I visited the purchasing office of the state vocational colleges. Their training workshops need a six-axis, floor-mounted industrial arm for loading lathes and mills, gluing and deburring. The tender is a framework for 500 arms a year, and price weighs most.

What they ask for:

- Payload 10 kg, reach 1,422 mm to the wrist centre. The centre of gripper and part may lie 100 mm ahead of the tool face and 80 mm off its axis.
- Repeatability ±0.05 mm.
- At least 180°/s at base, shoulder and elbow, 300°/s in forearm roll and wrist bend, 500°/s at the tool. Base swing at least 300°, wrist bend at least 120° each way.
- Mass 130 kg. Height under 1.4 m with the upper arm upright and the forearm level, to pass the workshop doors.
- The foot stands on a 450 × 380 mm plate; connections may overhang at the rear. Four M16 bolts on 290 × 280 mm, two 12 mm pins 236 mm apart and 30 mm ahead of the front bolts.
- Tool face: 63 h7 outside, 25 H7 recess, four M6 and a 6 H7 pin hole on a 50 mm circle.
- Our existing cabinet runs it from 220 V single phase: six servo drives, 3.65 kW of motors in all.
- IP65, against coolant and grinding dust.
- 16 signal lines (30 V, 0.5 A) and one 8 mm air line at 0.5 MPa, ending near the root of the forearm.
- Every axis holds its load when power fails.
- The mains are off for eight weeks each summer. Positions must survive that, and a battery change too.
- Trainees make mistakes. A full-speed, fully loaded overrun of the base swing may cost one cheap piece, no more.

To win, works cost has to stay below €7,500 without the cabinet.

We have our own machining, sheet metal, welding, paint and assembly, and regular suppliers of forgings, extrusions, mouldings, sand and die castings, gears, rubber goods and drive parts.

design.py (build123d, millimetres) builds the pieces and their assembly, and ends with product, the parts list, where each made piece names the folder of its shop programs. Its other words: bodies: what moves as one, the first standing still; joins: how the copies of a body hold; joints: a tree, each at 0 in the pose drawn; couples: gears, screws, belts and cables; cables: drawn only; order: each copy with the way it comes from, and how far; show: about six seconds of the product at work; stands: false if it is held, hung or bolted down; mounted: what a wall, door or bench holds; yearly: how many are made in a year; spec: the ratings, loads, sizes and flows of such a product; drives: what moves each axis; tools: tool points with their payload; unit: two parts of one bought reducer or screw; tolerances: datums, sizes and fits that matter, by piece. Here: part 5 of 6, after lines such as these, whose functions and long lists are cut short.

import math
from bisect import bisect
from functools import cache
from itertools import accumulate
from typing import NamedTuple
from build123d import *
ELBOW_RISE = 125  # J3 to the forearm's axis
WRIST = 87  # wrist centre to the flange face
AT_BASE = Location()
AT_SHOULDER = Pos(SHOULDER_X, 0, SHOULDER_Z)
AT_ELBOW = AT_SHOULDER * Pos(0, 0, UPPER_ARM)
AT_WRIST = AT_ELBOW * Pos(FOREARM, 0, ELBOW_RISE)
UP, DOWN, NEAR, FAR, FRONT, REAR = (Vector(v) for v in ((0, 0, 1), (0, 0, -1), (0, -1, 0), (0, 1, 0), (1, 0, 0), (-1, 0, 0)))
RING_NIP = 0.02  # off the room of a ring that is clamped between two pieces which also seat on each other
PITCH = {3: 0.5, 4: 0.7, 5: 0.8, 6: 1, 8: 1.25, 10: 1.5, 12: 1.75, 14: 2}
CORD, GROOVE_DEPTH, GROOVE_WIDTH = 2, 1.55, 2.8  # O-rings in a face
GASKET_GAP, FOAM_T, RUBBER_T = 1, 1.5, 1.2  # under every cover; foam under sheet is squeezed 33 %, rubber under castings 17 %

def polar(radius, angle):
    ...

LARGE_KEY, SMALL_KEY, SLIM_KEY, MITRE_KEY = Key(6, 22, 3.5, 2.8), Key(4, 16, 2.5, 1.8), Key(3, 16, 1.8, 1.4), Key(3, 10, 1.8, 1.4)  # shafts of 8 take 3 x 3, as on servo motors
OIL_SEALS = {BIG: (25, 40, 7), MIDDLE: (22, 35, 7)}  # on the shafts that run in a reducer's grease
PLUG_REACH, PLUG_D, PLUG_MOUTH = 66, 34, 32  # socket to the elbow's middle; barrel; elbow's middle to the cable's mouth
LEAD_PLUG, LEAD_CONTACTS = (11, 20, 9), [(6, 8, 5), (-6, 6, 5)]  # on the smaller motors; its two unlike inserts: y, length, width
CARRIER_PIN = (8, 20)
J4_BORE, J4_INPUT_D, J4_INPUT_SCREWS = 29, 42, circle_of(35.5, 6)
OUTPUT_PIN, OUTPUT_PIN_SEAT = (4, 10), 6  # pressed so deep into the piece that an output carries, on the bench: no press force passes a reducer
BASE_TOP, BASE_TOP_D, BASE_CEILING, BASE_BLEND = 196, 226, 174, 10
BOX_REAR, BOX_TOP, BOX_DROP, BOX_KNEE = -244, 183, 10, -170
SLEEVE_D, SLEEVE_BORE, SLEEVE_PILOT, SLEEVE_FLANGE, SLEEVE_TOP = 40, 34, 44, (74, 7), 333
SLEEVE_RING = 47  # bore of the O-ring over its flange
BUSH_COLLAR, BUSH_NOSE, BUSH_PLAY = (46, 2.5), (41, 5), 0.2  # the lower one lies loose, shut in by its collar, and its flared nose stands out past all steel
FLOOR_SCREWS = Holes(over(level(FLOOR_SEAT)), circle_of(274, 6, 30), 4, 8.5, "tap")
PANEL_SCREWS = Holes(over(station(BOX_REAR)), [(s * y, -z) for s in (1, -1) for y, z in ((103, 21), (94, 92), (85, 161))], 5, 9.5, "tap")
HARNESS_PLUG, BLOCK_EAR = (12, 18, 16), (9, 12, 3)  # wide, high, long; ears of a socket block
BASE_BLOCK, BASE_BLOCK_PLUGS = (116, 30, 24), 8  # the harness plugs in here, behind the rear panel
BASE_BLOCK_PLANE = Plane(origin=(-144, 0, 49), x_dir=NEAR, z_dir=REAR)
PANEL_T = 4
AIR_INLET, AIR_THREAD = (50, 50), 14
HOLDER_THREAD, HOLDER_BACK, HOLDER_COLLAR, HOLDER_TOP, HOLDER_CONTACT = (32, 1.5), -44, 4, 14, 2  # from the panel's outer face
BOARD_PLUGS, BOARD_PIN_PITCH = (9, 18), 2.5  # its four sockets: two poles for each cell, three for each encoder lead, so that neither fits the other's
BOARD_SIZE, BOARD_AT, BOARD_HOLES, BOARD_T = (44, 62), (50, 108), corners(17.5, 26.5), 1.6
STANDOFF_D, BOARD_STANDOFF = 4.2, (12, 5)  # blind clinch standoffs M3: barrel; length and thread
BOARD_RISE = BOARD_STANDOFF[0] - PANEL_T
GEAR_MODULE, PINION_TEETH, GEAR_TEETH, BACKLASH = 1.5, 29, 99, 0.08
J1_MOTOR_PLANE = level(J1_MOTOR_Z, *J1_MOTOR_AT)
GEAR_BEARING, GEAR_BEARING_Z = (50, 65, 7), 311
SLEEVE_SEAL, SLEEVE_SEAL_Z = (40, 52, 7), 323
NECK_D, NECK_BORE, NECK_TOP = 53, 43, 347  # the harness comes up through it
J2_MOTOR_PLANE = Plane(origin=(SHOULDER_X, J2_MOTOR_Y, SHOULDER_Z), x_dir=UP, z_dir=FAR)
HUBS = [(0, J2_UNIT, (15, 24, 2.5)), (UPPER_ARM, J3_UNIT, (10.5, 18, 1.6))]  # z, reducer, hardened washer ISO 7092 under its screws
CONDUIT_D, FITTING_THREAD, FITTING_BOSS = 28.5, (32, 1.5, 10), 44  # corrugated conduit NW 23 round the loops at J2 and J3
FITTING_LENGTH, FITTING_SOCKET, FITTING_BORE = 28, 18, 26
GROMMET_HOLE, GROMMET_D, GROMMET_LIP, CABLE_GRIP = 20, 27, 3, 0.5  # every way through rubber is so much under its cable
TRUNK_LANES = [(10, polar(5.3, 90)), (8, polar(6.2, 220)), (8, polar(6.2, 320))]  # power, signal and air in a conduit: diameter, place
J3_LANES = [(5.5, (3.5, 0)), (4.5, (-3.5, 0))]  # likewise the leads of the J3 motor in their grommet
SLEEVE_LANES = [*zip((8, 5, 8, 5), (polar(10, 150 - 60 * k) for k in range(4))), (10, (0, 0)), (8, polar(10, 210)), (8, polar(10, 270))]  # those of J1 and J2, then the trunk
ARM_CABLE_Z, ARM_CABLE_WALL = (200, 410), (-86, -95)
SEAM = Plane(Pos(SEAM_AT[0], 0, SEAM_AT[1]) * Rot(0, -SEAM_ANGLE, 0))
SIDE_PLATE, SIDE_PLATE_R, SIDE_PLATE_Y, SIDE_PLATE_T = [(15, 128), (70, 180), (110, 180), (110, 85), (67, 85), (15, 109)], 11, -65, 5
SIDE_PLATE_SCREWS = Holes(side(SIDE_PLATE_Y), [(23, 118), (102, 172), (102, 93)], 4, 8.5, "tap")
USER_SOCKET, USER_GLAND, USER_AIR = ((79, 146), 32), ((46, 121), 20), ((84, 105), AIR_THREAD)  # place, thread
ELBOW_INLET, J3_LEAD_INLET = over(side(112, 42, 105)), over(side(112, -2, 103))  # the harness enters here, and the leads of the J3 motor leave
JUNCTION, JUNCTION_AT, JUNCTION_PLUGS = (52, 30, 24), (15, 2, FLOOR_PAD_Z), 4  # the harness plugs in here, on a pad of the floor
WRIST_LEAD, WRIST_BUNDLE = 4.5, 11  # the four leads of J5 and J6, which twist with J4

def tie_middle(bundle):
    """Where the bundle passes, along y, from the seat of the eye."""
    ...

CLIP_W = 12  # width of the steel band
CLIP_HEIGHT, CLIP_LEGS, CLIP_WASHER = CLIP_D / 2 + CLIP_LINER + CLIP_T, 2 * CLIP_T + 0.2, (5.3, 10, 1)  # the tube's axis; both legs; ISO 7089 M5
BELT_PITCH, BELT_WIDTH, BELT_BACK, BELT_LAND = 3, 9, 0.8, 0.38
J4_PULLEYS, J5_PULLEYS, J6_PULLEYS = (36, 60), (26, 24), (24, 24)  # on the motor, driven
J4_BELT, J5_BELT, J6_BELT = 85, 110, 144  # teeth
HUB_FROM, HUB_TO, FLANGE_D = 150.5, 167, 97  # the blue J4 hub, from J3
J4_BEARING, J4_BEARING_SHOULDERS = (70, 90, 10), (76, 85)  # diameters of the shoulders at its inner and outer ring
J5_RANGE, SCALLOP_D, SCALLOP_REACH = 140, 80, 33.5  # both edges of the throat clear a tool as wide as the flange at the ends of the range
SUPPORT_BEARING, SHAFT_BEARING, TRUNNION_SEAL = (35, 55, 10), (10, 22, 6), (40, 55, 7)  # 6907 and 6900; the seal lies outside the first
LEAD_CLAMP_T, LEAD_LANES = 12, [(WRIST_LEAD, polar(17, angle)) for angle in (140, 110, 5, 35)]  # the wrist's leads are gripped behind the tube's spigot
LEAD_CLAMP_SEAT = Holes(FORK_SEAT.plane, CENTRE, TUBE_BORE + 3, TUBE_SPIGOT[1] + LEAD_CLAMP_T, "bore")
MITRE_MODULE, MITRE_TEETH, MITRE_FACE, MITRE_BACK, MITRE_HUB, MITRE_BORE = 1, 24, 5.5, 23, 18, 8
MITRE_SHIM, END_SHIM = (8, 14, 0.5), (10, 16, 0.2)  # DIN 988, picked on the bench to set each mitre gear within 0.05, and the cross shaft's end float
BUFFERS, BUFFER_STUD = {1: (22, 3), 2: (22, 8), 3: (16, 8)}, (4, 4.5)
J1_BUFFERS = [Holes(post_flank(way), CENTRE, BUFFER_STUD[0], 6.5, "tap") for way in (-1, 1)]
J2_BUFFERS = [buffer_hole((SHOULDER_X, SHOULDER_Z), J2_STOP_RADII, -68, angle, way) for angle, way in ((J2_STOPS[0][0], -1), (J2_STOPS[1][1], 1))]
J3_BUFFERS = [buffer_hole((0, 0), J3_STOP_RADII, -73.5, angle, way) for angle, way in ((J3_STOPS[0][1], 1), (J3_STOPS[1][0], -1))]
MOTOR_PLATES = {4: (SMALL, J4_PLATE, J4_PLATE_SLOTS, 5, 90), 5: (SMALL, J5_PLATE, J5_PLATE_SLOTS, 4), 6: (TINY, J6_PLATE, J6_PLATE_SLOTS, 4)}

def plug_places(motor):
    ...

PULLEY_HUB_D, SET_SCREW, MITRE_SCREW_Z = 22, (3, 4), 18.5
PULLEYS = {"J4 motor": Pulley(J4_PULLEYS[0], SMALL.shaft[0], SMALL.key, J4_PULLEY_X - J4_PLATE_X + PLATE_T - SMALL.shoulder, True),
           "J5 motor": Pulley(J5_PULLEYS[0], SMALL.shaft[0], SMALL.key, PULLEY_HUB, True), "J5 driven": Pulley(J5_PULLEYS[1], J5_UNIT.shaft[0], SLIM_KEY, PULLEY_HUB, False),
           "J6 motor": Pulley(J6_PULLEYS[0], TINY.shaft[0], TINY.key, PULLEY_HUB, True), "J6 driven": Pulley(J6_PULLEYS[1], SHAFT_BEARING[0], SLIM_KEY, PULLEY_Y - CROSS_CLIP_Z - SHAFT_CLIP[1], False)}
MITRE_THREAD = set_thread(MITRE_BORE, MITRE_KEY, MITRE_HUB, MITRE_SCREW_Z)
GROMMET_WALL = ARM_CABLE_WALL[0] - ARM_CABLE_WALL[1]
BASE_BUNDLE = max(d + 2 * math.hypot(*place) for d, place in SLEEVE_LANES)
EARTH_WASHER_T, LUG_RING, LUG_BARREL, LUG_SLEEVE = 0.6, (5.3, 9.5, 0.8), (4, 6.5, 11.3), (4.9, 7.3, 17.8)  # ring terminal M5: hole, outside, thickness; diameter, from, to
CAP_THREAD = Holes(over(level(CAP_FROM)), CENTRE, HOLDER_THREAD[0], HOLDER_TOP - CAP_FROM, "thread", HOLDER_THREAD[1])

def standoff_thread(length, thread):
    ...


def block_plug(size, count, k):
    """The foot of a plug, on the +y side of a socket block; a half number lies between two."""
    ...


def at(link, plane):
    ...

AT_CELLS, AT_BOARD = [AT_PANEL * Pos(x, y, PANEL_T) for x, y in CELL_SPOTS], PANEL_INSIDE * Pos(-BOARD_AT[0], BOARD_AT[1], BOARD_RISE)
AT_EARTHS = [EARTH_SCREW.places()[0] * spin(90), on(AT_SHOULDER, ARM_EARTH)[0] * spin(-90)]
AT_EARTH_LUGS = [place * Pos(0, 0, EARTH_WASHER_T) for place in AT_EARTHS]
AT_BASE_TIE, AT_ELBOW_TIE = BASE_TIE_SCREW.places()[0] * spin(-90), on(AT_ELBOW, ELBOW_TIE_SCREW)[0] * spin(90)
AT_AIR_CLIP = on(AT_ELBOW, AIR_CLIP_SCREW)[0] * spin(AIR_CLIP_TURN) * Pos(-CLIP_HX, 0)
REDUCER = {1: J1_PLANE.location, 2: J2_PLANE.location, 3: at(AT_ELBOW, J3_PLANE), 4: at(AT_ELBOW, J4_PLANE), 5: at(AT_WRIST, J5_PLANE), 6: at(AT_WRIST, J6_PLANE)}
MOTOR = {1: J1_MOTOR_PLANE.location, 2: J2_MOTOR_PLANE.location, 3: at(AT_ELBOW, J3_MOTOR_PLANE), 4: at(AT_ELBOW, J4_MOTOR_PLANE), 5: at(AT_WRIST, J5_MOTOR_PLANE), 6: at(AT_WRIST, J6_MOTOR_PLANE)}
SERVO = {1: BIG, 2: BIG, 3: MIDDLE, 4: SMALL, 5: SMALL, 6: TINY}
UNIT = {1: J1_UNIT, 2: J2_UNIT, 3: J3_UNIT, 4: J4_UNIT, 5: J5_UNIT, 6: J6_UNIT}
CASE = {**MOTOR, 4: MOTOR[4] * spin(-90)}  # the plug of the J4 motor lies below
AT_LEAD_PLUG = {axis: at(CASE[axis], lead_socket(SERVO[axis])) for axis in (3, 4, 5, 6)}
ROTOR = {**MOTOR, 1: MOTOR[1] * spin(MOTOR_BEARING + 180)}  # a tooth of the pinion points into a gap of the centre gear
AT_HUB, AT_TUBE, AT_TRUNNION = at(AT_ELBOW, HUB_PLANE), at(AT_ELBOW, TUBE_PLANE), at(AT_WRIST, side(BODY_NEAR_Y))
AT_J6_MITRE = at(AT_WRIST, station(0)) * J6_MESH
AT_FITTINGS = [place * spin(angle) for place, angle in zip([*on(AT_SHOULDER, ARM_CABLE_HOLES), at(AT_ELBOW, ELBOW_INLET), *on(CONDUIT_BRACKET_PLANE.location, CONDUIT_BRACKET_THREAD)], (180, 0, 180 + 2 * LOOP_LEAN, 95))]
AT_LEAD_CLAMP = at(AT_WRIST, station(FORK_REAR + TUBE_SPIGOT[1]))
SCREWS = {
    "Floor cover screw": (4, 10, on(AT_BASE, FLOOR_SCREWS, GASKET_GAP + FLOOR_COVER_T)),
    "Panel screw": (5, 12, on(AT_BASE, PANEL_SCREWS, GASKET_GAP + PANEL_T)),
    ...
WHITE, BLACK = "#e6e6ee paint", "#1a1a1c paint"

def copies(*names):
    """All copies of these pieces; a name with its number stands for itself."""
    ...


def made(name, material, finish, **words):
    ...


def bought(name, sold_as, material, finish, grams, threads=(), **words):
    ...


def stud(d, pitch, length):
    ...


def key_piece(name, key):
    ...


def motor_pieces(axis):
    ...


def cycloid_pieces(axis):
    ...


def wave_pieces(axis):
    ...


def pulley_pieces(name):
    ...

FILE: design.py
def mitre_pieces(name):
    return {**bought(f"{name} mitre gear", f"mitre bevel gear, module {MITRE_MODULE}, {MITRE_TEETH} teeth, bore {MITRE_BORE} with keyway, hardened and ground", "alloy steel", "bright steel", 22, MITRE_THREAD.threads()),
            f"{name} mitre set screw": {"bought": "ISO4026 M{}x{}".format(*SET_SCREW)}}


def bearing_pieces(name, number, size, grams):
    sold_as = "deep groove ball bearing {}-2RS, {} x {} x {}".format(number, *size)
    return {**bought(f"{name} outer ring", sold_as, "bearing steel", "ground steel", 0.6 * grams), **bought(f"{name} inner ring", sold_as, "bearing steel", "ground steel", 0.4 * grams)}


INLET = "heavy-duty connector size 16 B, bulkhead housing with two levers, and earthed frame for four modules: two of 3 x 40 A and 4 x 10 A, one of 17 x 10 A 250 V, one of 36 x 4 A 50 V"
FITTING = "divisible conduit fitting NW 23, M32 x 1.5, IP66, with sealing and strain relief insert for three cables"
LUG = "insulated ring terminal for an M5 screw, crimped on 2.5 mm2"
GLAND = "cable gland M20 x 1.5 with blanking insert"
ROLLER_BEARING = "crossed roller bearing {} x {} x {}, preloaded, sealed on both sides, width of each ring 0/-0.01, 11 kN dynamic and 20 kN static".format(*J4_BEARING)
P_CLIP = "P-clip 8 mm, band 12 wide, rubber-lined steel, M5"
BRIGHT_SCREWS = ("J2 carrier screw", "J3 carrier screw", "Side plate screw", "Hub bracket screw, thread lock", "Turret bracket screw, thread lock", "J2 case screw", "J3 case screw", "Elbow cover screw", "J1 case screw")  # zinc flake
PIECES = [
    # The iron is EN-GJS-500-7, and 42CrMo4 is bought quenched and tempered. The foundry treats A356 to T6, which is no step here
    made("Base", "ductile iron", WHITE), made("Turret", "ductile iron", WHITE), made("Upper arm", "aluminium A356", WHITE), made("Elbow housing", "aluminium A356", WHITE), made("Elbow cover", "aluminium A356", WHITE),
    made("Forearm tube", "aluminium A356", WHITE), made("Wrist fork", "aluminium A356", WHITE), made("J5 belt cover", "aluminium A356", WHITE), made("J6 belt cover", "aluminium A356", WHITE), made("Wrist body", "aluminium A356", WHITE),
    made("J1 cable sleeve", "steel C45", "zinc steel"), made("J1 centre gear", "case-hardening steel 16MnCr5", "bright steel"), made("J1 pinion", "case-hardening steel 16MnCr5", "bright steel"),
    made("J4 hub", "aluminium 6061-T6", "#1f66d4 paint"), made("J4 neck ring", "aluminium 6061-T6", WHITE), made("J4 cable guard", "acetal (POM)", "white plastic"), made("Sleeve bush", "acetal (POM)", "white plastic"),
    made("Lower sleeve bush", "acetal (POM)", "white plastic"), made("Bush keeper", "steel DC01", "zinc steel"), made("J4 bearing sleeve", "alloy steel 42CrMo4", "blackened steel"), made("J4 bearing spacer", "steel C45", "bright steel"),
    made("J5 trunnion", "steel C45", "blackened steel"), made("J6 cross shaft", "alloy steel 42CrMo4", "bright steel"),
    made("Tool flange", "alloy steel 42CrMo4", "blackened steel"), made("J1 stop block", "structural steel S355", WHITE), made("Floor cover", "steel DC01", "zinc steel"),
    *[made(f"{name} gasket", "foam", "black rubber") for name in ("Panel", "Floor", "Side")],  # closed-cell neoprene
    *[made(f"{name} gasket", "rubber NBR", "black rubber") for name in ("Elbow", "J5", "J6")],
    made("Rear panel", "mild steel S235", WHITE), made("Elbow side plate", "aluminium 5052-H32", WHITE), made("Pinion washer", "steel DC01", "blackened steel"), *[made(f"J{k} motor plate", "mild steel S235", "zinc steel") for k in MOTOR_PLATES],
    made("Hub bracket", "structural steel S355", WHITE), made("Turret bracket", "structural steel S355", WHITE), made("Conduit bracket", "structural steel S355", WHITE), made("Battery board", "FR4", "green"),
    *[motor_pieces(k) for k in SERVO], *[cycloid_pieces(k) for k in (1, 2, 3)], *[wave_pieces(k) for k in (4, 5, 6)],
    {name: {"bought": f"ISO4762 M{d}x{length}", "finish": "zinc steel" if name in BRIGHT_SCREWS else "blackened steel"} for name, (d, length, _) in SCREWS.items()},
    *[pulley_pieces(name) for name in PULLEYS], key_piece("J5 input", SLIM_KEY), key_piece("J6 pulley", SLIM_KEY), key_piece("Driving mitre", MITRE_KEY), key_piece("J6 input", MITRE_KEY),
    bought("J4 driven pulley", f"timing pulley HTD 3M, {J4_PULLEYS[1]} teeth, 9 mm belt, no flanges, bore {J4_BORE}, face mounting", "aluminium 6061", "black anodised aluminium", 46),
    *[bought(f"J{k} belt", f"timing belt HTD 3M, 3 mm pitch, 9 wide, endless, {teeth * BELT_PITCH} long, {teeth} teeth", "rubber", "black rubber", 0.06 * teeth, flexible=True) for k, teeth in ((4, J4_BELT), (5, J5_BELT), (6, J6_BELT))],
    mitre_pieces("Driving"), mitre_pieces("Driven"),
    bearing_pieces("Centre gear bearing", 6810, GEAR_BEARING, 52), bearing_pieces("J5 support bearing", 6907, SUPPORT_BEARING, 75), bearing_pieces("Cross shaft bearing", 6900, SHAFT_BEARING, 9),
    *[bought(f"J4 support bearing {ring} ring", ROLLER_BEARING, "bearing steel", "ground steel", 90) for ring in ("outer", "inner")],
    *[bought(f"{name} seal", "rotary shaft seal {} x {} x {}, type A, FKM".format(*size), "rubber FKM", "black rubber", 12) for name, size in (("Sleeve", SLEEVE_SEAL), ("Trunnion", TRUNNION_SEAL))],
    *[bought(f"{name} shim", "shim ring DIN 988 {} x {} x {}".format(*size), "stainless steel", "bright steel", grams) for name, size, grams in (("Mitre", MITRE_SHIM, 0.4), ("Cross shaft", END_SHIM, 0.2))],
    bought("Trunnion circlip", "external circlip DIN 471 35 x 1.5", "spring steel", "blackened steel", 4, flexible=True), bought("Cross shaft circlip", "external circlip DIN 471 10 x 1", "spring steel", "blackened steel", 0.3, flexible=True),
    *[bought(name, "screw plug DIN908 M10x1, steel, with captive seal", "mild steel S235", "zinc steel", 7.3, stud(10, 1, 8)) for name in ("Hub grease plug", "Elbow grease plug")],
    *[bought(name, "self-sealing headless screw plug M10 x 1, hexagon socket", "mild steel S235", "zinc steel", 4, stud(10, 1, 8)) for name in ("Turret grease plug", "J1 drain plug")],
    *[bought(f"J{k} buffer", "polyurethane stop buffer {} x {}, with M4 stud".format(*size), "rubber", "#c4c4cc rubber", 4, stud(BUFFER_STUD[0], PITCH[BUFFER_STUD[0]], BUFFER_STUD[1])) for k, size in BUFFERS.items()],
    *[bought(name, f"split rubber grommet that grips {count} cables, for a {hole} mm hole", "rubber NBR", "black rubber", grams)
      for name, count, hole, grams in (("Elbow grommet", 2, GROMMET_HOLE, 5), ("Sleeve cable seal", 7, NECK_BORE, 20), ("Wrist lead clamp", 4, LEAD_CLAMP_SEAT.d, 40))],
    bought("Conduit fitting", FITTING, "pa66", "black plastic", 16, stud(*FITTING_THREAD)), bought("Conduit insert", FITTING, "rubber NBR", "black rubber", 6),
    bought("Inlet housing", INLET, "aluminium", "#55575a paint", 140), bought("Inlet insert", INLET, "plastic", "#3a3a3c plastic", 90), bought("Inlet lever", INLET, "stainless steel", "#ececec paint", 25),
    bought("Inlet gasket", "flange gasket for a bulkhead housing of size 16 B", "rubber NBR", "black rubber", 2),
    *[bought(name, "bulkhead push-in union for 8 mm air tube, M14 x 1, 10 bar", "brass", "nickel", 22, stud(AIR_THREAD, 1, 14)) for name in ("Air inlet", "Air outlet")],
    bought("User socket", "circular socket, 19 contacts 30 V 0.5 A, M32 x 1.5, with protective cap", "aluminium", "#dcdee8 paint", 70, stud(USER_SOCKET[1], 1.5, 12)),
    bought("Loom gland", GLAND, "brass", "nickel", 30, stud(USER_GLAND[1], 1.5, 9)), bought("Loom gland insert", GLAND, "rubber", "black rubber", 4),
    bought("Harness plug", "socket block with two mounting ears and four keyed plugs of 12 x 18: two of 12 contacts 250 V 10 A, two of 20 contacts 30 V 3 A", "plastic", "beige plastic", 55),
    bought("Base socket block", "socket block with two mounting ears and eight keyed plugs of 12 x 18: two of 6 contacts 250 V 30 A, two of 12 contacts 250 V 10 A, four of up to 20 contacts 30 V 3 A", "plastic", "beige plastic", 130),
    bought("Back-up cell", "primary lithium thionyl chloride cell ER26500, 3.6 V 8.5 Ah", "steel", "#1673c4 plastic", 52),
    bought("Cell holder", "panel-mount holder for one C cell, M32 x 1.5, IP67, with sprung contact, leads and plug", "plastic", "black plastic", 20,
           [*stud(*HOLDER_THREAD, 10), {"male": True, "d": HOLDER_THREAD[0], "pitch": HOLDER_THREAD[1], "from": [0, 0, HOLDER_COLLAR], "to": [0, 0, HOLDER_TOP]}]),
    bought("Cell cap", "screw cap with contact and captive seal for that holder", "plastic", "black plastic", 8, CAP_THREAD.threads()),
    bought("Board standoff", f"blind press-in standoff for sheet, M3, {BOARD_STANDOFF[0]} long, barrel {STANDOFF_D}, steel", "zinc steel", "zinc steel", 1.1, standoff_thread(*BOARD_STANDOFF).threads()),
    *[bought(f"{name} shim", f"shim ring DIN 988 {d} x {2 * d} x {GASKET_GAP}", "stainless steel", "bright steel", 0.02 * d * d) for name, d in (("Floor", FLOOR_SCREWS.d), ("Panel", PANEL_SCREWS.d), ("Side", SIDE_PLATE_SCREWS.d))],
    *[bought(f"J{k} carrier washer", "hardened washer ISO 7092 300 HV, {} x {} x {}".format(*washer), "steel", "zinc steel", grams) for k, (_, _, washer), grams in zip((2, 3), HUBS, (5.4, 2.1))],
    *[bought(f"{name} cable tie", "nylon cable tie with an eye for an M6 screw, 7.6 wide, 540 N", "pa66", "black plastic", 5.1) for name in ("Base", "Elbow")],
    bought("Air tube clip band", P_CLIP, "zinc steel", "zinc steel", 4.9), bought("Air tube clip liner", P_CLIP, "rubber", "black rubber", 0.9, flexible=True), {"Air tube clip washer": {"bought": "ISO7089 M5"}},
    bought("Earth washer", "serrated lock washer DIN 6798 A 5.3", "spring steel", "zinc steel", 0.3),
    bought("Earth terminal", LUG, "copper, tinned", "tin", 0.8), bought("Earth terminal sleeve", LUG, "pvc", "blue plastic", 0.1),
    {"Sleeve O-ring": {"bought": f"ORING {SLEEVE_RING}x{CORD}"}, "Tube dowel": {"bought": "ISO2338 4x12"}, **{f"{name} dowel": {"bought": "ISO2338 {}x{}".format(*CARRIER_PIN)} for name in ("J1", "Hub")},
     **{f"{name} dowel": {"bought": "ISO2338 {}x{}".format(*OUTPUT_PIN)} for name in ("J4 output", "J5 output", "Tool flange")}},
]


def motor(axis):
    return [f"J{axis} motor {part}" for part in ("case", "stator", "rotor", "brake", "encoder", *["seal"] * (SERVO[axis] in OIL_SEALS))]


def stators(axis):
    """What stands still of a motor, with its screws and plugs."""
    return [*[part for part in motor(axis) if "rotor" not in part], f"J{axis} motor screw", f"J{axis} motor plug", *[f"J{axis} plug screw"] * (axis in AT_LEAD_PLUG)]


def earth(k):
    return [f"Earth {part}-{k}" for part in ("washer", "terminal", "terminal sleeve", "screw")]


def fitting(k):
    return [f"Conduit fitting-{k}", f"Conduit insert-{k}"]


BODIES = {
    "base": ["Base"],
    "turret": ["Turret", "J1 reducer case", "J1 case O-ring", "J1 case screw", "Centre gear bearing outer ring", "Sleeve seal", "Sleeve cable seal", "Conduit bracket", "Conduit bracket screw", *fitting(4), *stators(1), "J1 motor O-ring", "J1 stop block", "Stop block screw", "Turret bracket",
               "Turret bracket screw, thread lock", "Turret grease plug", "J2 buffer", "J2 reducer case", "J2 case O-ring", "J2 case screw", *stators(2), "J2 motor O-ring"],
    "upper arm": ["Upper arm", *[f"J{k} {part}" for k in (2, 3) for part in ("reducer carrier", "carrier O-ring", "inner O-ring", "port O-ring", "carrier washer", "carrier screw")], "Hub bracket", "Hub bracket screw, thread lock", "Hub grease plug",
                  "Hub dowel", *fitting(1), *fitting(2), *earth(2)],
    "elbow": ["Elbow housing", "J3 reducer case", "J3 case O-ring", "J3 case screw", *stators(3), "J3 motor O-ring", "Elbow gasket", "Side gasket", "Side shim", "Elbow cover", "Elbow cover screw", "Elbow grease plug", "J3 buffer", "Elbow grommet",
              *fitting(3), "Elbow cable tie", "Elbow tie screw", "Air tube clip band", "Air tube clip liner", "Air tube clip washer", "Air tube clip screw", "J4 neck ring", "J4 reducer seal", "J4 bearing spacer", "J4 bearing sleeve", "J4 support bearing outer ring",
              "Harness plug", "Harness plug screw", "Elbow side plate", "Side plate screw", "User socket", "Loom gland", "Loom gland insert", "Air outlet", "J4 reducer housing", "J4 housing screw", *stators(4), "J4 motor plate", "J4 plate screw", "J4 belt"],
    "forearm": ["Forearm tube", "J4 reducer output", "J4 hub", "J4 hub screw", "J4 cable guard", "Guard screw", "Tube root screw", "Tube end screw", "Tube dowel", "Wrist fork", "J5 reducer housing", "J5 housing screw",
                "J4 output dowel", "J4 support bearing inner ring", "Wrist lead clamp", "J5 reducer seal", "Trunnion seal",
                "J5 support bearing outer ring", *stators(5), *stators(6), *[f"J{k} {part}" for k in (5, 6) for part in ("motor plate", "plate screw", "belt", "gasket", "belt cover", "cover screw")]],
    "wrist": ["Wrist body", "J5 reducer output", "J5 output screw", "J5 trunnion", "Trunnion screw", "J5 support bearing inner ring", "Trunnion circlip", "Cross shaft bearing outer ring", "J6 reducer housing", "J6 housing screw",
              "J5 output dowel", "J6 reducer seal"],
    "flange": ["Tool flange", "J6 reducer output", "Tool flange screw", "Tool flange dowel"],
    "J1 input": ["J1 reducer input", "J1 centre gear", "Centre gear screw", "Centre gear bearing inner ring"],
    "J1 rotor": ["J1 motor rotor", "J1 motor key", "J1 pinion", "Pinion washer", "Pinion screw, thread lock"],
    **{f"J{k} rotor": [f"J{k} motor rotor", f"J{k} motor key", f"J{k} reducer input", f"J{k} input screw"] for k in (2, 3)},
    **{f"J{k} rotor": [f"J{k} motor rotor", f"J{k} motor key", f"J{k} motor pulley", f"J{k} motor set screw"] for k in (4, 5, 6)},
    "J4 input": ["J4 reducer input", "J4 driven pulley", "J4 pulley screw"],
    "J5 input": ["J5 reducer input", "J5 input key", "J5 driven pulley", "J5 driven set screw"],
    "J6 input": ["J6 reducer input", "J6 input key", "Mitre shim-2", "Driven mitre gear", "Driven mitre set screw"],
    "J6 cross shaft": ["J6 cross shaft", "Cross shaft bearing inner ring", "Cross shaft shim", "Cross shaft circlip", "Mitre shim-1", "Driving mitre key", "Driving mitre gear", "Driving mitre set screw", "J6 pulley key", "J6 driven pulley", "J6 driven set screw"],
}


def hinge(name, parent, child, place, axis, span=None):
    return {"name": name, "type": "hinge", "on": parent, "moves": child, "at": place.position, "axis": axis, **({"range": span} if span else {})}

def put(*names, way=None, travel=0, **words):
    return {"put": copies(*names), **({"from": way, "travel": travel} if way is not None else {}), **words}


def out_of(place):
    return Plane(place).z_dir


def drive_in(name):
    _, length, places = SCREWS[name]
    return put(name, way=out_of(places[0]), travel=length + 2)


def lay_in(name):
    """Screws of the forearm tube: into their pockets from outside, then along the tube."""
    _, length, places = SCREWS[name]
    outward = [Vector(0, p.position.Y, p.position.Z - AT_WRIST.position.Z).normalized() for p in places]
    return [put(copy, path=[out_of(place) * (length + 1), way * 20]) for copy, place, way in zip(copies(name), places, outward)]


def group(name, *steps):
    return {"group": name, "steps": list(steps)}


def keyed_motor(axis):
    return [put(*motor(axis)), put(f"J{axis} motor key", way=Plane(ROTOR[axis]).x_dir, travel=8), put(f"J{axis} motor O-ring", way=-out_of(MOTOR[axis]), travel=65)]


def belt_motor(axis):
    shaft = -out_of(MOTOR[axis])
    return group(f"J{axis} motor", put(*motor(axis)), put(f"J{axis} motor key", way=Plane(MOTOR[axis]).x_dir, travel=8), put(f"J{axis} motor plate", way=shaft, travel=35), drive_in(f"J{axis} motor screw"), put(f"J{axis} motor pulley", way=shaft, travel=25),
                 put(f"J{axis} motor set screw", way=Plane(MOTOR[axis]).x_dir, travel=15))


def plug_in(axis, travel):
    return [put(f"J{axis} motor plug", way=out_of(CASE[axis]), travel=travel), put(f"J{axis} plug screw", way=out_of(CASE[axis]), travel=travel + 10)]


def bond(k, **way):
    """An earth wire's terminal, on its serrated washer."""
    washer, terminal, sleeve, screw = earth(k)
    out = out_of(AT_EARTHS[k - 1])
    return [put(washer, way=out, travel=10), put(terminal, sleeve, **way), put(screw, way=out, travel=10)]


def coaxial_drive(axis):
    """Reducer from the near side, motor with the input gear from the far side."""
    return [group(f"J{axis} reducer", put(f"J{axis} reducer case", f"J{axis} reducer carrier"), put(f"J{axis} case O-ring", way=FAR, travel=25), put(*[f"J{axis} {place} O-ring" for place in ("carrier", "inner", "port")], way=NEAR, travel=10)),
            put(f"@J{axis} reducer", way=NEAR, travel=70), drive_in(f"J{axis} case screw"),
            group(f"J{axis} motor", *keyed_motor(axis), put(f"J{axis} reducer input", way=NEAR, travel=50), drive_in(f"J{axis} input screw")), put(f"@J{axis} motor", way=FAR, travel=220), drive_in(f"J{axis} motor screw")]


def wave(axis):
    return put(*[f"J{axis} reducer {part}" for part in ("housing", "output", "input", "seal")])


# A belt is endless: it is laid round the flanged pulley and slid onto the other
# The harness comes made up and tested, and is pulled in, plugs first, before the covers go on. Its split grommets, divisible conduits and fittings, and ties
# are closed round it, though some are listed earlier
# Tube ends, strain wave units, trunnion and the threads of the fittings are bedded in liquid sealant, and gears are greased; neither is a piece
ORDER = [
    put("Base"), put("J1 dowel", way=UP, travel=15), *[put(f"J1 buffer-{k + 1}", way=holes.plane.z_dir, travel=8) for k, holes in enumerate(J1_BUFFERS)], put("J1 drain plug", way=FAR, travel=12),
    group("turret", put("Turret"), put("Sleeve seal", way=DOWN, travel=85),
          group("J1 reducer", put("J1 reducer case", "J1 reducer carrier", "J1 reducer input"), put("J1 centre gear", way=UP, travel=10), drive_in("Centre gear screw"),
                put("Centre gear bearing outer ring", "Centre gear bearing inner ring", way=UP, travel=12), put("J1 case O-ring", way=UP, travel=75), put("J1 carrier O-ring", "J1 inner O-ring", "J1 port O-ring", way=DOWN, travel=10)),
          put("@J1 reducer", way=DOWN, travel=75), drive_in("J1 case screw"), put("J1 stop block", way=DOWN, travel=20), drive_in("Stop block screw"),
          *[put(f"J2 buffer-{k + 1}", way=holes.plane.z_dir, travel=7) for k, holes in enumerate(J2_BUFFERS)], put("Turret grease plug-1", "Turret grease plug-2", way=UP, travel=14), put("Turret grease plug-3", way=FAR, travel=12)),
    put("@turret", way=UP, travel=60), drive_in("J1 carrier screw"), put("Sleeve O-ring", way=DOWN, travel=10),
    group("sleeve", put("J1 cable sleeve"), put("Sleeve bush", way=UP, travel=20)), put("@sleeve", way=DOWN, travel=350), put("Lower sleeve bush", way=DOWN, travel=20), put("Bush keeper", way=DOWN, travel=10),
    drive_in("Sleeve screw"), put("Sleeve cable seal", path=[[0, 0, 14], [0, -80, 0]]),
    *bond(1, way=DOWN, travel=10), put("Base cable tie", way=DOWN, travel=10), drive_in("Base tie screw"), put("Base socket block", way=REAR, travel=110), drive_in("Socket block screw"),
    group("J1 motor", *keyed_motor(1), put("J1 pinion", way=DOWN, travel=50), put("Pinion washer", way=DOWN, travel=5), drive_in("Pinion screw, thread lock")), put("@J1 motor", way=UP, travel=270), drive_in("J1 motor screw"),
    *coaxial_drive(2), put("J1 motor plug", way=REAR, travel=20), put("J2 motor plug", way=DOWN, travel=20), put("Conduit bracket", way=FAR, travel=10), drive_in("Conduit bracket screw"),
    put(*fitting(4), way=out_of(AT_FITTINGS[3]), travel=15), put("Turret bracket", way=NEAR, travel=60), drive_in("Turret bracket screw, thread lock"),
    group("upper arm", put("Upper arm"), *bond(2, path=[[0, 8, 0], [0, 0, -7], [0, 80, 0]]), put(*fitting(1), way=FAR, travel=15), put(*fitting(2), way=FAR, travel=15), put("Hub dowel", way=FAR, travel=15),
          put("Hub grease plug", way=NEAR, travel=50)), put("@upper arm", way=NEAR, travel=40), put("J2 carrier washer", way=NEAR, travel=10), drive_in("J2 carrier screw"),
    group("elbow", put("Elbow housing"), *[put(f"J3 buffer-{k + 1}", way=holes.plane.z_dir, travel=7) for k, holes in enumerate(J3_BUFFERS)], put("Elbow grease plug", way=FAR, travel=12), put("Elbow grommet", way=FAR, travel=15),
          put(*fitting(3), way=FAR, travel=15), *coaxial_drive(3), *plug_in(3, 10), put("Harness plug", way=UP, travel=120), put("Harness plug screw", way=UP, travel=120),
          put("Elbow cable tie", way=UP, travel=90), drive_in("Elbow tie screw"), put("Air tube clip band", "Air tube clip liner", way=UP, travel=20), put("Air tube clip washer", way=UP, travel=20),
          put("Air tube clip screw", path=[[0, 0, 25], [-4, 5, 0], [0, 0, 100]]),  # down past the boss of a cover screw
          group("J4 reducer", wave(4), put("J4 driven pulley", way=REAR, travel=6), drive_in("J4 pulley screw")), put("@J4 reducer", way=FRONT, travel=70),
          group("J4 bearing", put("J4 bearing sleeve"), put("J4 support bearing outer ring", "J4 support bearing inner ring", way=REAR, travel=25), put("J4 bearing spacer", way=REAR, travel=15)),
          put("@J4 bearing", way=FRONT, travel=20), drive_in("J4 housing screw"), put("J4 neck ring", way=FRONT, travel=26),
          belt_motor(4), put("@J4 motor", way=REAR, travel=170), drive_in("J4 plate screw"), put("J4 belt", in_place="wound"), *plug_in(4, 10),
          group("J4 hub", put("J4 hub"), put("Tube dowel-1", way=FRONT, travel=10), put("J4 output dowel", way=REAR, travel=10)),
          put("@J4 hub", way=FRONT, travel=20), drive_in("J4 hub screw"), put("J4 cable guard", way=FRONT, travel=100), drive_in("Guard screw")),
    put("@elbow", way=FAR, travel=40), put("J3 carrier washer", way=NEAR, travel=10), drive_in("J3 carrier screw"), put("Hub bracket", way=NEAR, travel=75), drive_in("Hub bracket screw, thread lock"),
    put("Forearm tube", way=FRONT, travel=10), *lay_in("Tube root screw"),
    group("wrist", put("Wrist fork"), put("Tube dowel-2", way=REAR, travel=10), put("Wrist lead clamp", way=REAR, travel=20),
          group("wrist body", put("Wrist body"), put("J5 output dowel", way=FAR, travel=10)), put("@wrist body", way=FRONT, travel=95),
          group("J5 reducer", wave(5), put("J5 input key", way=FRONT, travel=8), put("J5 driven pulley", way=FAR, travel=22), put("J5 driven set screw", way=FRONT, travel=10)),
          put("@J5 reducer", way=FAR, travel=50), drive_in("J5 housing screw"), put("J5 output screw", way=NEAR, travel=120),
          group("cross shaft", put("J6 cross shaft"), put("Cross shaft bearing outer ring-1", "Cross shaft bearing inner ring-1", way=NEAR, travel=62), put("Mitre shim-1", way=FAR, travel=16), put("Driving mitre key", way=REAR, travel=8),
                put("Driving mitre gear", way=FAR, travel=16), put("Driving mitre set screw", way=REAR, travel=8)),
          group("trunnion", put("J5 trunnion"), put("@cross shaft", way=FAR, travel=62), put("Cross shaft bearing outer ring-2", "Cross shaft bearing inner ring-2", way=NEAR, travel=30), put("Cross shaft shim", way=NEAR, travel=24),
                put("Cross shaft circlip", way=NEAR, travel=24), put("J6 pulley key", way=REAR, travel=8)),
          put("@trunnion", way=NEAR, travel=70), drive_in("Trunnion screw"), put("Trunnion seal", way=NEAR, travel=45), put("J5 support bearing outer ring", "J5 support bearing inner ring", way=NEAR, travel=38),
          put("Trunnion circlip", way=NEAR, travel=28), put("J6 driven pulley", way=NEAR, travel=22), put("J6 driven set screw", way=REAR, travel=10),
          group("J6 reducer", wave(6), put("Mitre shim-2", way=REAR, travel=16), put("J6 input key", way=Plane(AT_J6_MITRE).x_dir, travel=8), put("Driven mitre gear", way=REAR, travel=16),
                put("Driven mitre set screw", way=Plane(AT_J6_MITRE).x_dir, travel=8)), put("@J6 reducer", way=FRONT, travel=50), drive_in("J6 housing screw"),
          group("tool flange", put("Tool flange"), put("Tool flange dowel", way=REAR, travel=10)), put("@tool flange", way=FRONT, travel=8), drive_in("Tool flange screw"),
          belt_motor(5), put("@J5 motor", way=FAR, travel=110), drive_in("J5 plate screw"), belt_motor(6), put("@J6 motor", way=NEAR, travel=110), drive_in("J6 plate screw"), put("J5 belt", "J6 belt", in_place="wound")),
    put("@wrist", way=FRONT, travel=10), *lay_in("Tube end screw"), *plug_in(5, 45), *plug_in(6, 45),
    put("J5 gasket", way=FAR, travel=26), put("J5 belt cover", way=FAR, travel=26), drive_in("J5 cover screw"), put("J6 gasket", way=NEAR, travel=22), put("J6 belt cover", way=NEAR, travel=22), drive_in("J6 cover screw"),
    group("side plate", put("Elbow side plate"), put("User socket", way=NEAR, travel=25), put("Loom gland", "Loom gland insert", way=NEAR, travel=12), put("Air outlet", way=NEAR, travel=25)),
    put("Side gasket", way=NEAR, travel=10), put("Side shim", way=NEAR, travel=5), put("@side plate", way=NEAR, travel=25), drive_in("Side plate screw"), put("Elbow gasket", way=SEAM.z_dir, travel=70), put("Elbow cover", way=SEAM.z_dir, travel=70), drive_in("Elbow cover screw"),
    group("rear panel", put("Rear panel"), put("Board standoff", way=REAR, travel=14), put("Inlet gasket", way=REAR, travel=5), put("Inlet housing", "Inlet insert", "Inlet lever", way=REAR, travel=20), drive_in("Inlet screw"), put("Air inlet", way=REAR, travel=25),
          put("Cell holder", way=REAR, travel=50), put("Battery board", way=FRONT, travel=15), drive_in("Board screw")),
    put("Panel gasket", way=REAR, travel=10), put("Panel shim", way=REAR, travel=5), put("@rear panel", way=REAR, travel=50), drive_in("Panel screw"), put("Back-up cell", way=REAR, travel=55), put("Cell cap", way=REAR, travel=12),
    put("Floor gasket", way=DOWN, travel=12), put("Floor shim", way=DOWN, travel=12), put("Floor cover", way=DOWN, travel=12), drive_in("Floor cover screw"),
]


def route(body, link, *points):
    return [[body, (link * Pos(point)).position, Vector(way).normalized()] for point, way in points]


def cable(d, *legs, finish="black rubber"):
    return {"d": d, "finish": finish, "through": [point for leg in legs for point in leg]}


def plug_mouth(plane, k):
    mouth = plug_places(plane)[k] * Pos(PLUG_MOUTH - 5, 0, PLUG_REACH)
    return mouth.position, -Plane(mouth).x_dir


def lead_end(axis, k, way):
    """Where the power (0) or encoder (1) lead enters a smaller motor's plug; way is 1 at its own +y end."""
    place = AT_LEAD_PLUG[axis] * Pos(2.7 * (2 * k - 1), way * LEAD_PLUG[1] / 2, LEAD_PLUG[2] / 2)
    return place.position, Plane(place).y_dir * -way


def through(place, lane, *heights):
    """A straight way through a seal, in one of its lanes."""
    return [((place * Pos(*lane, z)).position, out_of(place) * math.copysign(1, heights[-1] - heights[0])) for z in heights]


def along(start, *stations):
    """One cable's way in a bundle, which it enters at start, beside the first station."""
    offset, before, points = Vector(start) - Vector(stations[0][0]), Vector(stations[0][1]).normalized(), []
    for point, way in stations:
        way = Vector(way).normalized()
        offset -= (before + way) * (offset.dot(way) / (1 + before.dot(way)))
        points.append((Vector(point) + offset, way))
        before = way
    return points


def backward(points):
    return [(point, -Vector(way)) for point, way in points[::-1]]


def through_tie(place, bundle, *runs):
    x, z = tie_middle(bundle)
    return [((place * Pos(x, run, z)).position, Plane(place).y_dir * math.copysign(1, runs[-1] - runs[0])) for run in runs]


def in_fitting(k):
    """A conduit's way out of its fitting."""
    return through(AT_FITTINGS[k], (0, 0), FITTING_LENGTH - FITTING_SOCKET, FITTING_LENGTH)


def fitting_lane(k, lane, *heights):
    """A half turn of the loom mirrors its lanes, so those of the fitting where a loop begins count the other way round."""
    return through(AT_FITTINGS[k], TRUNK_LANES[-lane if k % 2 else lane][1], *heights)


def elbow_loop():
    """Out from the upper arm's fitting, up behind the J3 motor, and into the elbow's."""
    start, end = (place.position for place in AT_FITTINGS[1:3])
    rise, y = Vector(end.X - start.X, 0, end.Z - start.Z).normalized(), end.Y + FITTING_LENGTH
    bend = lambda foot, way, angle: (Vector(foot.X, y, foot.Z) + rise * way * (LOOP_R - polar(LOOP_R, angle)[0]) + FAR * polar(LOOP_R, angle)[1], rise * polar(1, angle)[1] + FAR * way * polar(1, angle)[0])
    return [*in_fitting(1), *[bend(start, 1, angle) for angle in (0, 45, 90)], *[bend(end, -1, angle) for angle in (90, 45)], *backward(in_fitting(2))]


# Free lengths: 600 from the base's tie to the turret's neck, 680 from the turret's conduit bracket to the upper arm, 640 from there to the elbow, 400 along J4.
LOOP_R, FITTING_IN = 95, -FITTING_THREAD[2]
BASE_LOOP = [((0, 0, BASE_CEILING - SLEEVE_FLANGE[1] - BUSH_NOSE[1]), DOWN), ((0, 0, 125), DOWN), ((50, 6, 66), (1, 0.25, 0)), ((95, 58, 78), (0, 1, 0.3)), ((40, 104, 108), (-1, 0, 0.3)), ((-25, 56, 138), (-0.7, -0.8, 0.3)),
             *through_tie(AT_BASE_TIE, BASE_BUNDLE, 4, -4)]
SHOULDER_LOOP = [*in_fitting(0), ((137, 11, 672), (-0.3, 0.6, 0.75)), ((111, 65, 790), (-0.05, 0.65, 0.75)), ((123, 145, 821), (0.3, 0.95, -0.1)), ((153, 206, 779), (0.4, 0.4, -0.85)),
                 ((181, 198, 697), (0.2, -0.55, -0.8)), ((181, 92, 627), (-0.35, -0.75, -0.55)), *backward(in_fitting(3))]
ELBOW_LOOP, ON_ARM = elbow_loop(), 5  # so many stations of each ride on the upper arm


def base_plug(k):
    return (BASE_BLOCK_PLANE.location * Pos(block_plug(BASE_BLOCK, BASE_BLOCK_PLUGS, k) + FAR * HARNESS_PLUG[2])).position, UP


def base_socket(k, z=0):
    """The wiring side of the base's block."""
    return (BASE_BLOCK_PLANE.location * Pos(block_plug(BASE_BLOCK, BASE_BLOCK_PLUGS, k).X, z, BASE_BLOCK[2])).position, FRONT


def up_j1(lane, *start):
    """Through the base's tie, round a loop, and up its own lane of the J1 sleeve."""
    place = SLEEVE_LANES[lane][1]
    return (route("base", AT_BASE, *start, *backward(along((*place, BASE_LOOP[0][0][2]), *BASE_LOOP)))
            + route("turret", AT_BASE, *through(Pos(0, 0, NECK_TOP), place, -12, GROMMET_LIP)))


def up_the_arm(lane, *window):
    """Out of the turret's window, in one conduit into the upper arm, and in a second one into the elbow."""
    x, z = TRUNK_LANES[lane][1]
    lower, upper = (along(fitting_lane(k, lane, FITTING_LENGTH - FITTING_SOCKET, 0)[0][0], *loop) for k, loop in enumerate((SHOULDER_LOOP, ELBOW_LOOP)))
    inside = [((-x, -135 + z, height), UP) for height in (ARM_CABLE_Z[0] + 39, ARM_CABLE_Z[1] - 39)]
    return (route("turret", AT_BASE, *window, fitting_lane(3, lane, FITTING_IN, 0)[0], *backward(lower[ON_ARM:-1])) + route("upper arm", AT_BASE, *backward(lower[1:ON_ARM]), fitting_lane(0, lane, 0, FITTING_IN)[1]) + route("upper arm", AT_SHOULDER, *inside)
            + route("upper arm", AT_BASE, fitting_lane(1, lane, FITTING_IN, 0)[0], *upper[1:ON_ARM]) + route("elbow", AT_BASE, *upper[ON_ARM:-1], fitting_lane(2, lane, 0, FITTING_IN)[1]))


def junction(x, y, z, way):
    return Vector(JUNCTION_AT) + Vector(x, y, z), way


def elbow_plug(k):
    return junction(*(block_plug(JUNCTION, JUNCTION_PLUGS, k) + FAR * HARNESS_PLUG[2]), NEAR)


def to_the_wrist(lane, angle, *fork):
    """From the elbow's tie to the fork's clamp a lead is free to twist."""
    y, z = polar((WRIST_BUNDLE - WRIST_LEAD) / 2, angle)
    tied = [(point + Vector(0, y, z), way) for point, way in through_tie(AT_ELBOW_TIE, WRIST_BUNDLE, 4, -4)]
    return (route("elbow", AT_ELBOW, junction(-11 - z, y - JUNCTION_AT[1], JUNCTION[2], UP)) + route("elbow", AT_BASE, *tied) + route("elbow", AT_ELBOW, ((HUB_TO, y, ELBOW_RISE + z), FRONT))
            + route("forearm", AT_BASE, *through(AT_LEAD_CLAMP, LEAD_LANES[lane][1], 0, LEAD_CLAMP_T)) + route("forearm", AT_WRIST, *fork) + route("forearm", AT_BASE, lead_end(5 + lane // 2, 1 - lane % 2, 1 if lane // 2 else -1)))


def cell_lead(k, pole):
    """From a cell's holder to its own pin on the battery board; pole is 1 for plus."""
    way, start = 1 - 2 * k, (AT_CELLS[k] * Pos(HOLDER_THREAD[0] / 2 - 1, 0, HOLDER_BACK + 8 + pole)).position
    pin = (BOARD_X, -way * BOARD_PLUGS[0] - pole * BOARD_PIN_PITCH / 2 - BOARD_AT[0], BOARD_AT[1] - BOARD_PLUGS[1])
    return cable(1.4, route("base", AT_BASE, (start, NEAR), ((start.X - 2 * pole, 5, 84 + 2 * way), NEAR), (pin, REAR)), finish="red plastic" if pole > 0 else "black plastic")


def earth_end(k):
    return (AT_EARTH_LUGS[k] * Pos(LUG_SLEEVE[2], 0, LUG_BARREL[0] / 2)).position, -Plane(AT_EARTH_LUGS[k]).x_dir


FITTINGS_Y = SIDE_PLATE_Y - GASKET_GAP - SIDE_PLATE_T + 20
INSERT_X, BOARD_X = BOX_REAR - GASKET_GAP - PANEL_T + 12, BOX_REAR - GASKET_GAP + BOARD_RISE + BOARD_T + 7
GREEN_YELLOW = "#9acd32 plastic"
# Supply: all rails come from the cabinet through the inlet; its stop circuit cuts the six servo drives and the brake supply.
#   motor phases, 220 V from one drive each, rated and for 3 s:
#     J1, J2 7.6 and 23 A, 1.5 mm2, on 40 A contacts of the inlet and 30 A contacts of the base's block
#     J3 4.8 and 14.4 A, 0.75 mm2, each phase on two 10 A contacts; J4, J5 1.5 and 4.5 A, J6 1.3 and 3.9 A, 0.3 mm2, on one each
#   brakes, 24 V 3 A in all, one switched output each, in the power cables; those of J3 to J6 have one return
#   earth: from the inlet's frame to the base, and as a core of every power cable to its motor's case, which is bolted to bare metal of turret,
#     elbow or fork; one more core of the power trunk ends on the upper arm. No fault current passes a bearing.
#   encoders, one 5 V pair for all (1.2 A) and an RS-485 pair each, in the signal cables, whose screens go to the inlet's housing;
#     3.6 V from either of the two cells, through the battery board and the base's block, keeps their turn count
#   user: 18 lines of 30 V 0.5 A to the user socket, and air at 0.59 MPa to the outlet
#   the inlet has 6 contacts of 40 A, 25 of 10 A and 36 for signals; 6, 24 (15 phases, 9 brake lines) and 32 are used
#   J1 and J2 have their own cables; J3 to J6 share one power and one signal trunk as far as the harness plug in the elbow
CABLES = [
    # the rear panel's leads are long enough to lay it down behind the base
    cable(10, route("base", AT_BASE, ((INSERT_X, 0, 102), FRONT), ((-200, 16, 120), (0.45, 0.6, 0.65)), ((-192, 62, 136), (-0.05, 1, -0.25)), ((-202, 93, 80), (-0.2, 0, -1)), ((-208, 45, 36), (0, -1, 0)), base_socket(4))),
    cable(7, route("base", AT_BASE, ((INSERT_X, 0, 60), FRONT), ((-204, 8, 80), (0.5, 0.2, 0.85)), ((-184, 42, 112), (0.1, 1, 0.1)), ((-186, 78, 84), (-0.3, 0, -1)), ((-194, 58, 54), (0.05, -1, -0.3)), base_socket(1))),
    cable(3.5, route("base", AT_BASE, ((INSERT_X, -10, 52), FRONT), ((-185, -46, 84), (0.8, -0.5, 0.3)), ((-100, -100, 60), FRONT), ((-50, -75, 135), (0, 0.6, 1)), earth_end(0)), finish=GREEN_YELLOW),
    *[cable(3, route("base", AT_BASE, ((BOARD_X, way * BOARD_PLUGS[0] - BOARD_AT[0], BOARD_AT[1] + BOARD_PLUGS[1]), FRONT), ((-208, -24, 140 - 2 * way), FAR), ((-198, -10 - 2 * way, 105), (0, -0.1, -1)), ((-200, -28 - 2 * way, 62), (0, -0.5, -1)),
                     base_socket(7, 2 * way - 6)), finish="red plastic") for way in (1, -1)],
    *[cell_lead(k, pole) for k in (0, 1) for pole in (1, -1)],
    # the harness; a trunk ends between its two plugs, without its two short tails
    cable(8, up_j1(0, base_plug(5)), route("turret", AT_BASE, ((-12, 24, 396), (-0.2, 0.1, 1)), ((-80, 22, 434), REAR), ((-132, 22, 434), REAR), plug_mouth(J1_MOTOR_PLANE, 0))),
    cable(5, up_j1(1, base_plug(7)), route("turret", AT_BASE, ((-2, 18, 400), UP), ((-10, 22, 480), UP), ((-55, 26, 523), REAR), ((-100, 30, 523), REAR), plug_mouth(J1_MOTOR_PLANE, 1))),
    cable(8, up_j1(2, base_plug(6)), route("turret", AT_BASE, ((29, 25, 378), (0.9, 1, 0.1)), ((64, 70, 356), (0.3, 1, -0.4)), ((72, 112, 325), (0.2, 0.4, -1)), plug_mouth(J2_MOTOR_PLANE, 0))),
    cable(5, up_j1(3, base_plug(2)), route("turret", AT_BASE, ((36, 21, 370), (1, 0.8, -0.1)), ((71, 73, 354), (0.2, 1, -0.1)), ((78, 170, 335), (0, 1, -0.1)), plug_mouth(J2_MOTOR_PLANE, 1))),
    cable(10, up_j1(4, base_plug(3.5)), up_the_arm(0, ((38, 32, 405), (0.55, 0.65, 0.55)), ((75, 59, 468), UP)), route("elbow", AT_ELBOW, elbow_plug(2.5))),
    cable(8, up_j1(5, base_plug(0.5)), up_the_arm(2, ((29, 10, 394), (0.75, 0.65, 0.1)), ((67, 49, 473), UP)), route("elbow", AT_ELBOW, ((19, 68, 96), (-0.6, -0.8, -0.25)), elbow_plug(0.5))),
    cable(8, up_j1(6, ((BOX_REAR + 16, -AIR_INLET[0], AIR_INLET[1]), FRONT), ((-194, -70, 75), (0.4, -0.5, 0.8)), ((-188, -62, 134), (0.2, 0.7, 0.7)), ((-140, 0, 162), (0.8, 0.6, 0))), up_the_arm(1, ((35, 7, 388), (0.75, 0.7, 0.05)), ((55, 58, 417), (0.05, 0.3, 1)), ((57, 46, 477), (0, -0.1, 1))),
          route("elbow", AT_ELBOW, ((49, 56, 91), (0.05, -1, -0.25)), ((52, 18, 85), (0.15, -1, -0.15))), route("elbow", AT_BASE, *through(AT_AIR_CLIP * Rot(-90, 0, 0), (0, -CLIP_HEIGHT), -CLIP_W / 2, CLIP_W / 2)),
          route("elbow", AT_ELBOW, ((81, -27, 94), (0.3, -0.7, 0.75)), ((USER_AIR[0][0], FITTINGS_Y, USER_AIR[0][1]), NEAR)), finish="blue plastic"),
    *[cable(CONDUIT_D, route("upper arm", AT_BASE, *loop[:ON_ARM]), route(link, AT_BASE, *loop[ON_ARM:]), finish="black plastic") for link, loop in (("turret", SHOULDER_LOOP), ("elbow", ELBOW_LOOP))],
    cable(3.5, route("upper arm", AT_BASE, through(AT_FITTINGS[1], (0, -10.5), -5, -6)[0]), route("upper arm", AT_SHOULDER, ((0, -148, ARM_CABLE_Z[1] - 45), DOWN)), route("upper arm", AT_BASE, earth_end(1)), finish=GREEN_YELLOW),
    # from the harness plug on
    *[cable(d, route("elbow", AT_ELBOW, junction(-JUNCTION[0] / 2, 2 + 6 * k, 11 - 6 * k, REAR), ((-28 + 2 * k, 21 + 4 * k, 92 - 6 * k), FAR)),
            route("elbow", AT_BASE, *through(at(AT_ELBOW, J3_LEAD_INLET), lane, -GROMMET_WALL - GROMMET_LIP, GROMMET_LIP)),
            route("elbow", AT_ELBOW, ((-14 - 7 * k, 141 - 5 * k, 82), (-0.7, 0.15, -0.7)), ((-32 - 2 * k, 137 - 5 * k, 55), (0, -0.15, -1))), route("elbow", AT_BASE, lead_end(3, k, 1))) for k, (d, lane) in enumerate(J3_LANES)],
    *[cable(4, route("elbow", AT_ELBOW, junction(-JUNCTION[0] / 2, -4 - 2 * k, 13 + 6 * k, REAR), ((-28 - k, 16, 98 + 6 * k), (-0.1, 1, 0.5))), route("elbow", AT_BASE, lead_end(4, k, -1))) for k in (0, 1)],
    cable(WRIST_LEAD, to_the_wrist(0, 225, ((-204, -16, 20), (1, -0.25, 0.9)), ((-175, -28, 27), (1, -0.4, 0)))),
    cable(WRIST_LEAD, to_the_wrist(1, 135, ((-202, -8, 24), (1, -0.2, 0.7)), ((-175, -23, 32), (1, -0.6, 0)))),
    cable(WRIST_LEAD, to_the_wrist(2, 315, ((-205, 26.7, 6.7), (0.35, 0.9, 0.45)))),
    cable(WRIST_LEAD, to_the_wrist(3, 45, ((-205, 25.2, 13.5), (0.3, 0.95, 0.3)))),
    cable(6, route("elbow", AT_ELBOW, junction(-12, -JUNCTION[1] / 2, 14, NEAR), ((14, -36, 110), (0.5, -0.1, 0.85)), ((55, -27, 143), (1, 0.1, 0.25)), ((USER_SOCKET[0][0], FITTINGS_Y, USER_SOCKET[0][1]), NEAR))),
]


def held_close(seats, patterns=()):
    """Seats are H7 on their drawn size, and they and the holes round them have a close position."""
    features = [{"at": place.position, "d": holes.d, "size": "H7", "position": 0.1 if holes.d > 100 else 0.04} for holes in seats for place in holes.places(-holes.depth / 2)]
    return {"general": "ISO 2768-mK", "features": features + [{"at": place.position, "d": holes.d, "position": 0.1} for holes in patterns for place in holes.places(-holes.depth / 2)]}


def in_line(reducer, motor, zone, others):
    """A reducer's face and seat are the datums, and the motor's seat, cut in the same set-up, is coaxial within the zone."""
    mouth, rim = reducer.places()[0], reducer.d / 2
    seats = [{"at": holes.places(-holes.depth / 2)[0].position, "d": holes.d, "size": "H7", **words} for holes, words in ((reducer, {}), (motor, {"position": zone}))]
    return {**others, "datums": [(mouth * Pos(rim + 3, 0, 0)).position, (mouth * Pos(rim, 0, -reducer.depth / 2)).position], "features": seats + others["features"]}


def sized(*features):
    """Diameters of a turned piece, each with a place along it and its band about the drawn size."""
    return {"general": "ISO 2768-fH", "features": [{"at": [d / 2, 0, z], "size": band} for d, z, band in features]}


def nipping(face, shoulder, others):
    """A ring's shoulder has a close place from the face that its piece seats on."""
    return {**others, "datums": [face], "features": [*others["features"], {"at": shoulder, "place": RING_NIP / 2}]}


PRESSED = {"Base-1": ["J1 dowel"], "Rear panel-1": ["Board standoff"], "J1 cable sleeve-1": ["Sleeve bush"], "Turret-1": ["Sleeve seal", "Sleeve cable seal"], "J1 centre gear-1": ["Centre gear bearing inner ring"],
           "Upper arm-1": ["Hub dowel"], "Elbow housing-1": ["Elbow grommet", "J4 neck ring"], "J4 hub-1": ["Tube dowel-1", "J4 output dowel"],
           "Wrist fork-1": ["Tube dowel-2", "Wrist lead clamp", "Trunnion seal", "J5 support bearing outer ring"], "Wrist body-1": ["J5 output dowel"],
           "J6 cross shaft-1": ["Cross shaft bearing inner ring"], "Tool flange-1": ["Tool flange dowel"]}
RATIO = {k: UNIT[k].ratio for k in UNIT}
product = {
    "name": "Six-axis floor-mounted industrial robot arm, 10 kg, 1422 mm",
    "yearly": 500,
    "pieces": {name: entry for entries in PIECES for name, entry in entries.items()},
    "bodies": {name: copies(*pieces) for name, pieces in BODIES.items()},
    "joins": [[piece, seat, "press"] for seat, pieces in PRESSED.items() for piece in copies(*pieces)],
    "joints": [
        hinge("J1", "base", "turret", REDUCER[1], UP, [-170, 170]), hinge("J2", "turret", "upper arm", REDUCER[2], NEAR, [-160, 60]), hinge("J3", "upper arm", "elbow", REDUCER[3], NEAR, [-80, 160]),
        hinge("J4", "elbow", "forearm", REDUCER[4], FRONT, [-180, 180]), hinge("J5", "forearm", "wrist", AT_WRIST, NEAR, [-J5_RANGE, J5_RANGE]), hinge("J6", "wrist", "flange", REDUCER[6], FRONT, [-360, 360]),
        hinge("J1 input", "turret", "J1 input", REDUCER[1], UP), hinge("J4 input", "elbow", "J4 input", REDUCER[4], FRONT), hinge("J5 input", "forearm", "J5 input", REDUCER[5], NEAR),
        hinge("J6 input", "wrist", "J6 input", REDUCER[6], FRONT), hinge("J6 cross shaft", "wrist", "J6 cross shaft", AT_TRUNNION, NEAR),
        *[hinge(f"J{k} rotor", link, f"J{k} rotor", MOTOR[k], axis) for k, link, axis in ((1, "turret", UP), (2, "turret", NEAR), (3, "elbow", NEAR), (4, "elbow", FRONT), (5, "forearm", NEAR), (6, "forearm", NEAR))],
    ],
    "couples": [
        {"follows": "J1 input", "drive": "J1", "ratio": -RATIO[1], "between": copies("J1 reducer input", "J1 reducer carrier"), "unit": True},
        {"follows": "J1 rotor", "drive": "J1 input", "ratio": -GEAR_TEETH / PINION_TEETH, "between": copies("J1 pinion", "J1 centre gear")},
        {"follows": "J2 rotor", "drive": "J2", "ratio": RATIO[2], "between": copies("J2 reducer input", "J2 reducer carrier"), "unit": True},
        {"follows": "J3 rotor", "drive": "J3", "ratio": -RATIO[3], "between": copies("J3 reducer input", "J3 reducer carrier"), "unit": True},
        *[{"follows": f"J{k} input", "drive": f"J{k}", "ratio": -RATIO[k], "between": copies(f"J{k} reducer input", f"J{k} reducer output"), "unit": True} for k in (4, 5, 6)],
        {"follows": "J6 cross shaft", "drive": "J6 input", "ratio": -1, "between": copies("Driving mitre gear", "Driven mitre gear")},
        *[{"follows": f"J{k} rotor", "drive": shaft, "between": copies(f"J{k} motor pulley", f"J{k} driven pulley"), "belt": f"J{k} belt-1"} for k, shaft in ((4, "J4 input"), (5, "J5 input"), (6, "J6 cross shaft"))],
    ],
    "drives": [{"joint": f"J{k}", "by": copies(f"J{k} motor stator", f"J{k} motor rotor"), "rated": rated, "peak": peak, "speed": speed, "brake": True, **({"with": "J5"} if k == 6 else {})}
               for k, rated, peak, speed in ((1, 480, 890, 200), (2, 412, 748, 200), (3, 167, 299, 200), (4, 34, 98, 375), (5, 24, 54, 375), (6, 10, 30, 600))],  # the drives hold J1 to J3 to 73 % of their reducers' peaks, to spare the castings
    "tools": [{"on": "Tool flange-1", "at": (AT_WRIST * Pos(WRIST, 0, 0)).position, "payload_kg": 10}],
    "cables": CABLES,
    "order": ORDER,
    "show": [
        {"move": {"J1": -50, "J2": -45, "J3": -5, "J5": -40}, "seconds": 1.2},
        {"move": {"J6": 180}, "seconds": 0.6},
        {"move": {"J2": 5, "J3": 15, "J5": -110}, "seconds": 0.9},
        {"move": {"J1": 125, "J2": -30, "J3": 20, "J4": 90, "J5": 45, "J6": -180}, "seconds": 1.8},
        {"move": {"J1": 0, "J2": 0, "J3": 0, "J4": 0, "J5": 0, "J6": 0}, "seconds": 1.5},
    ],
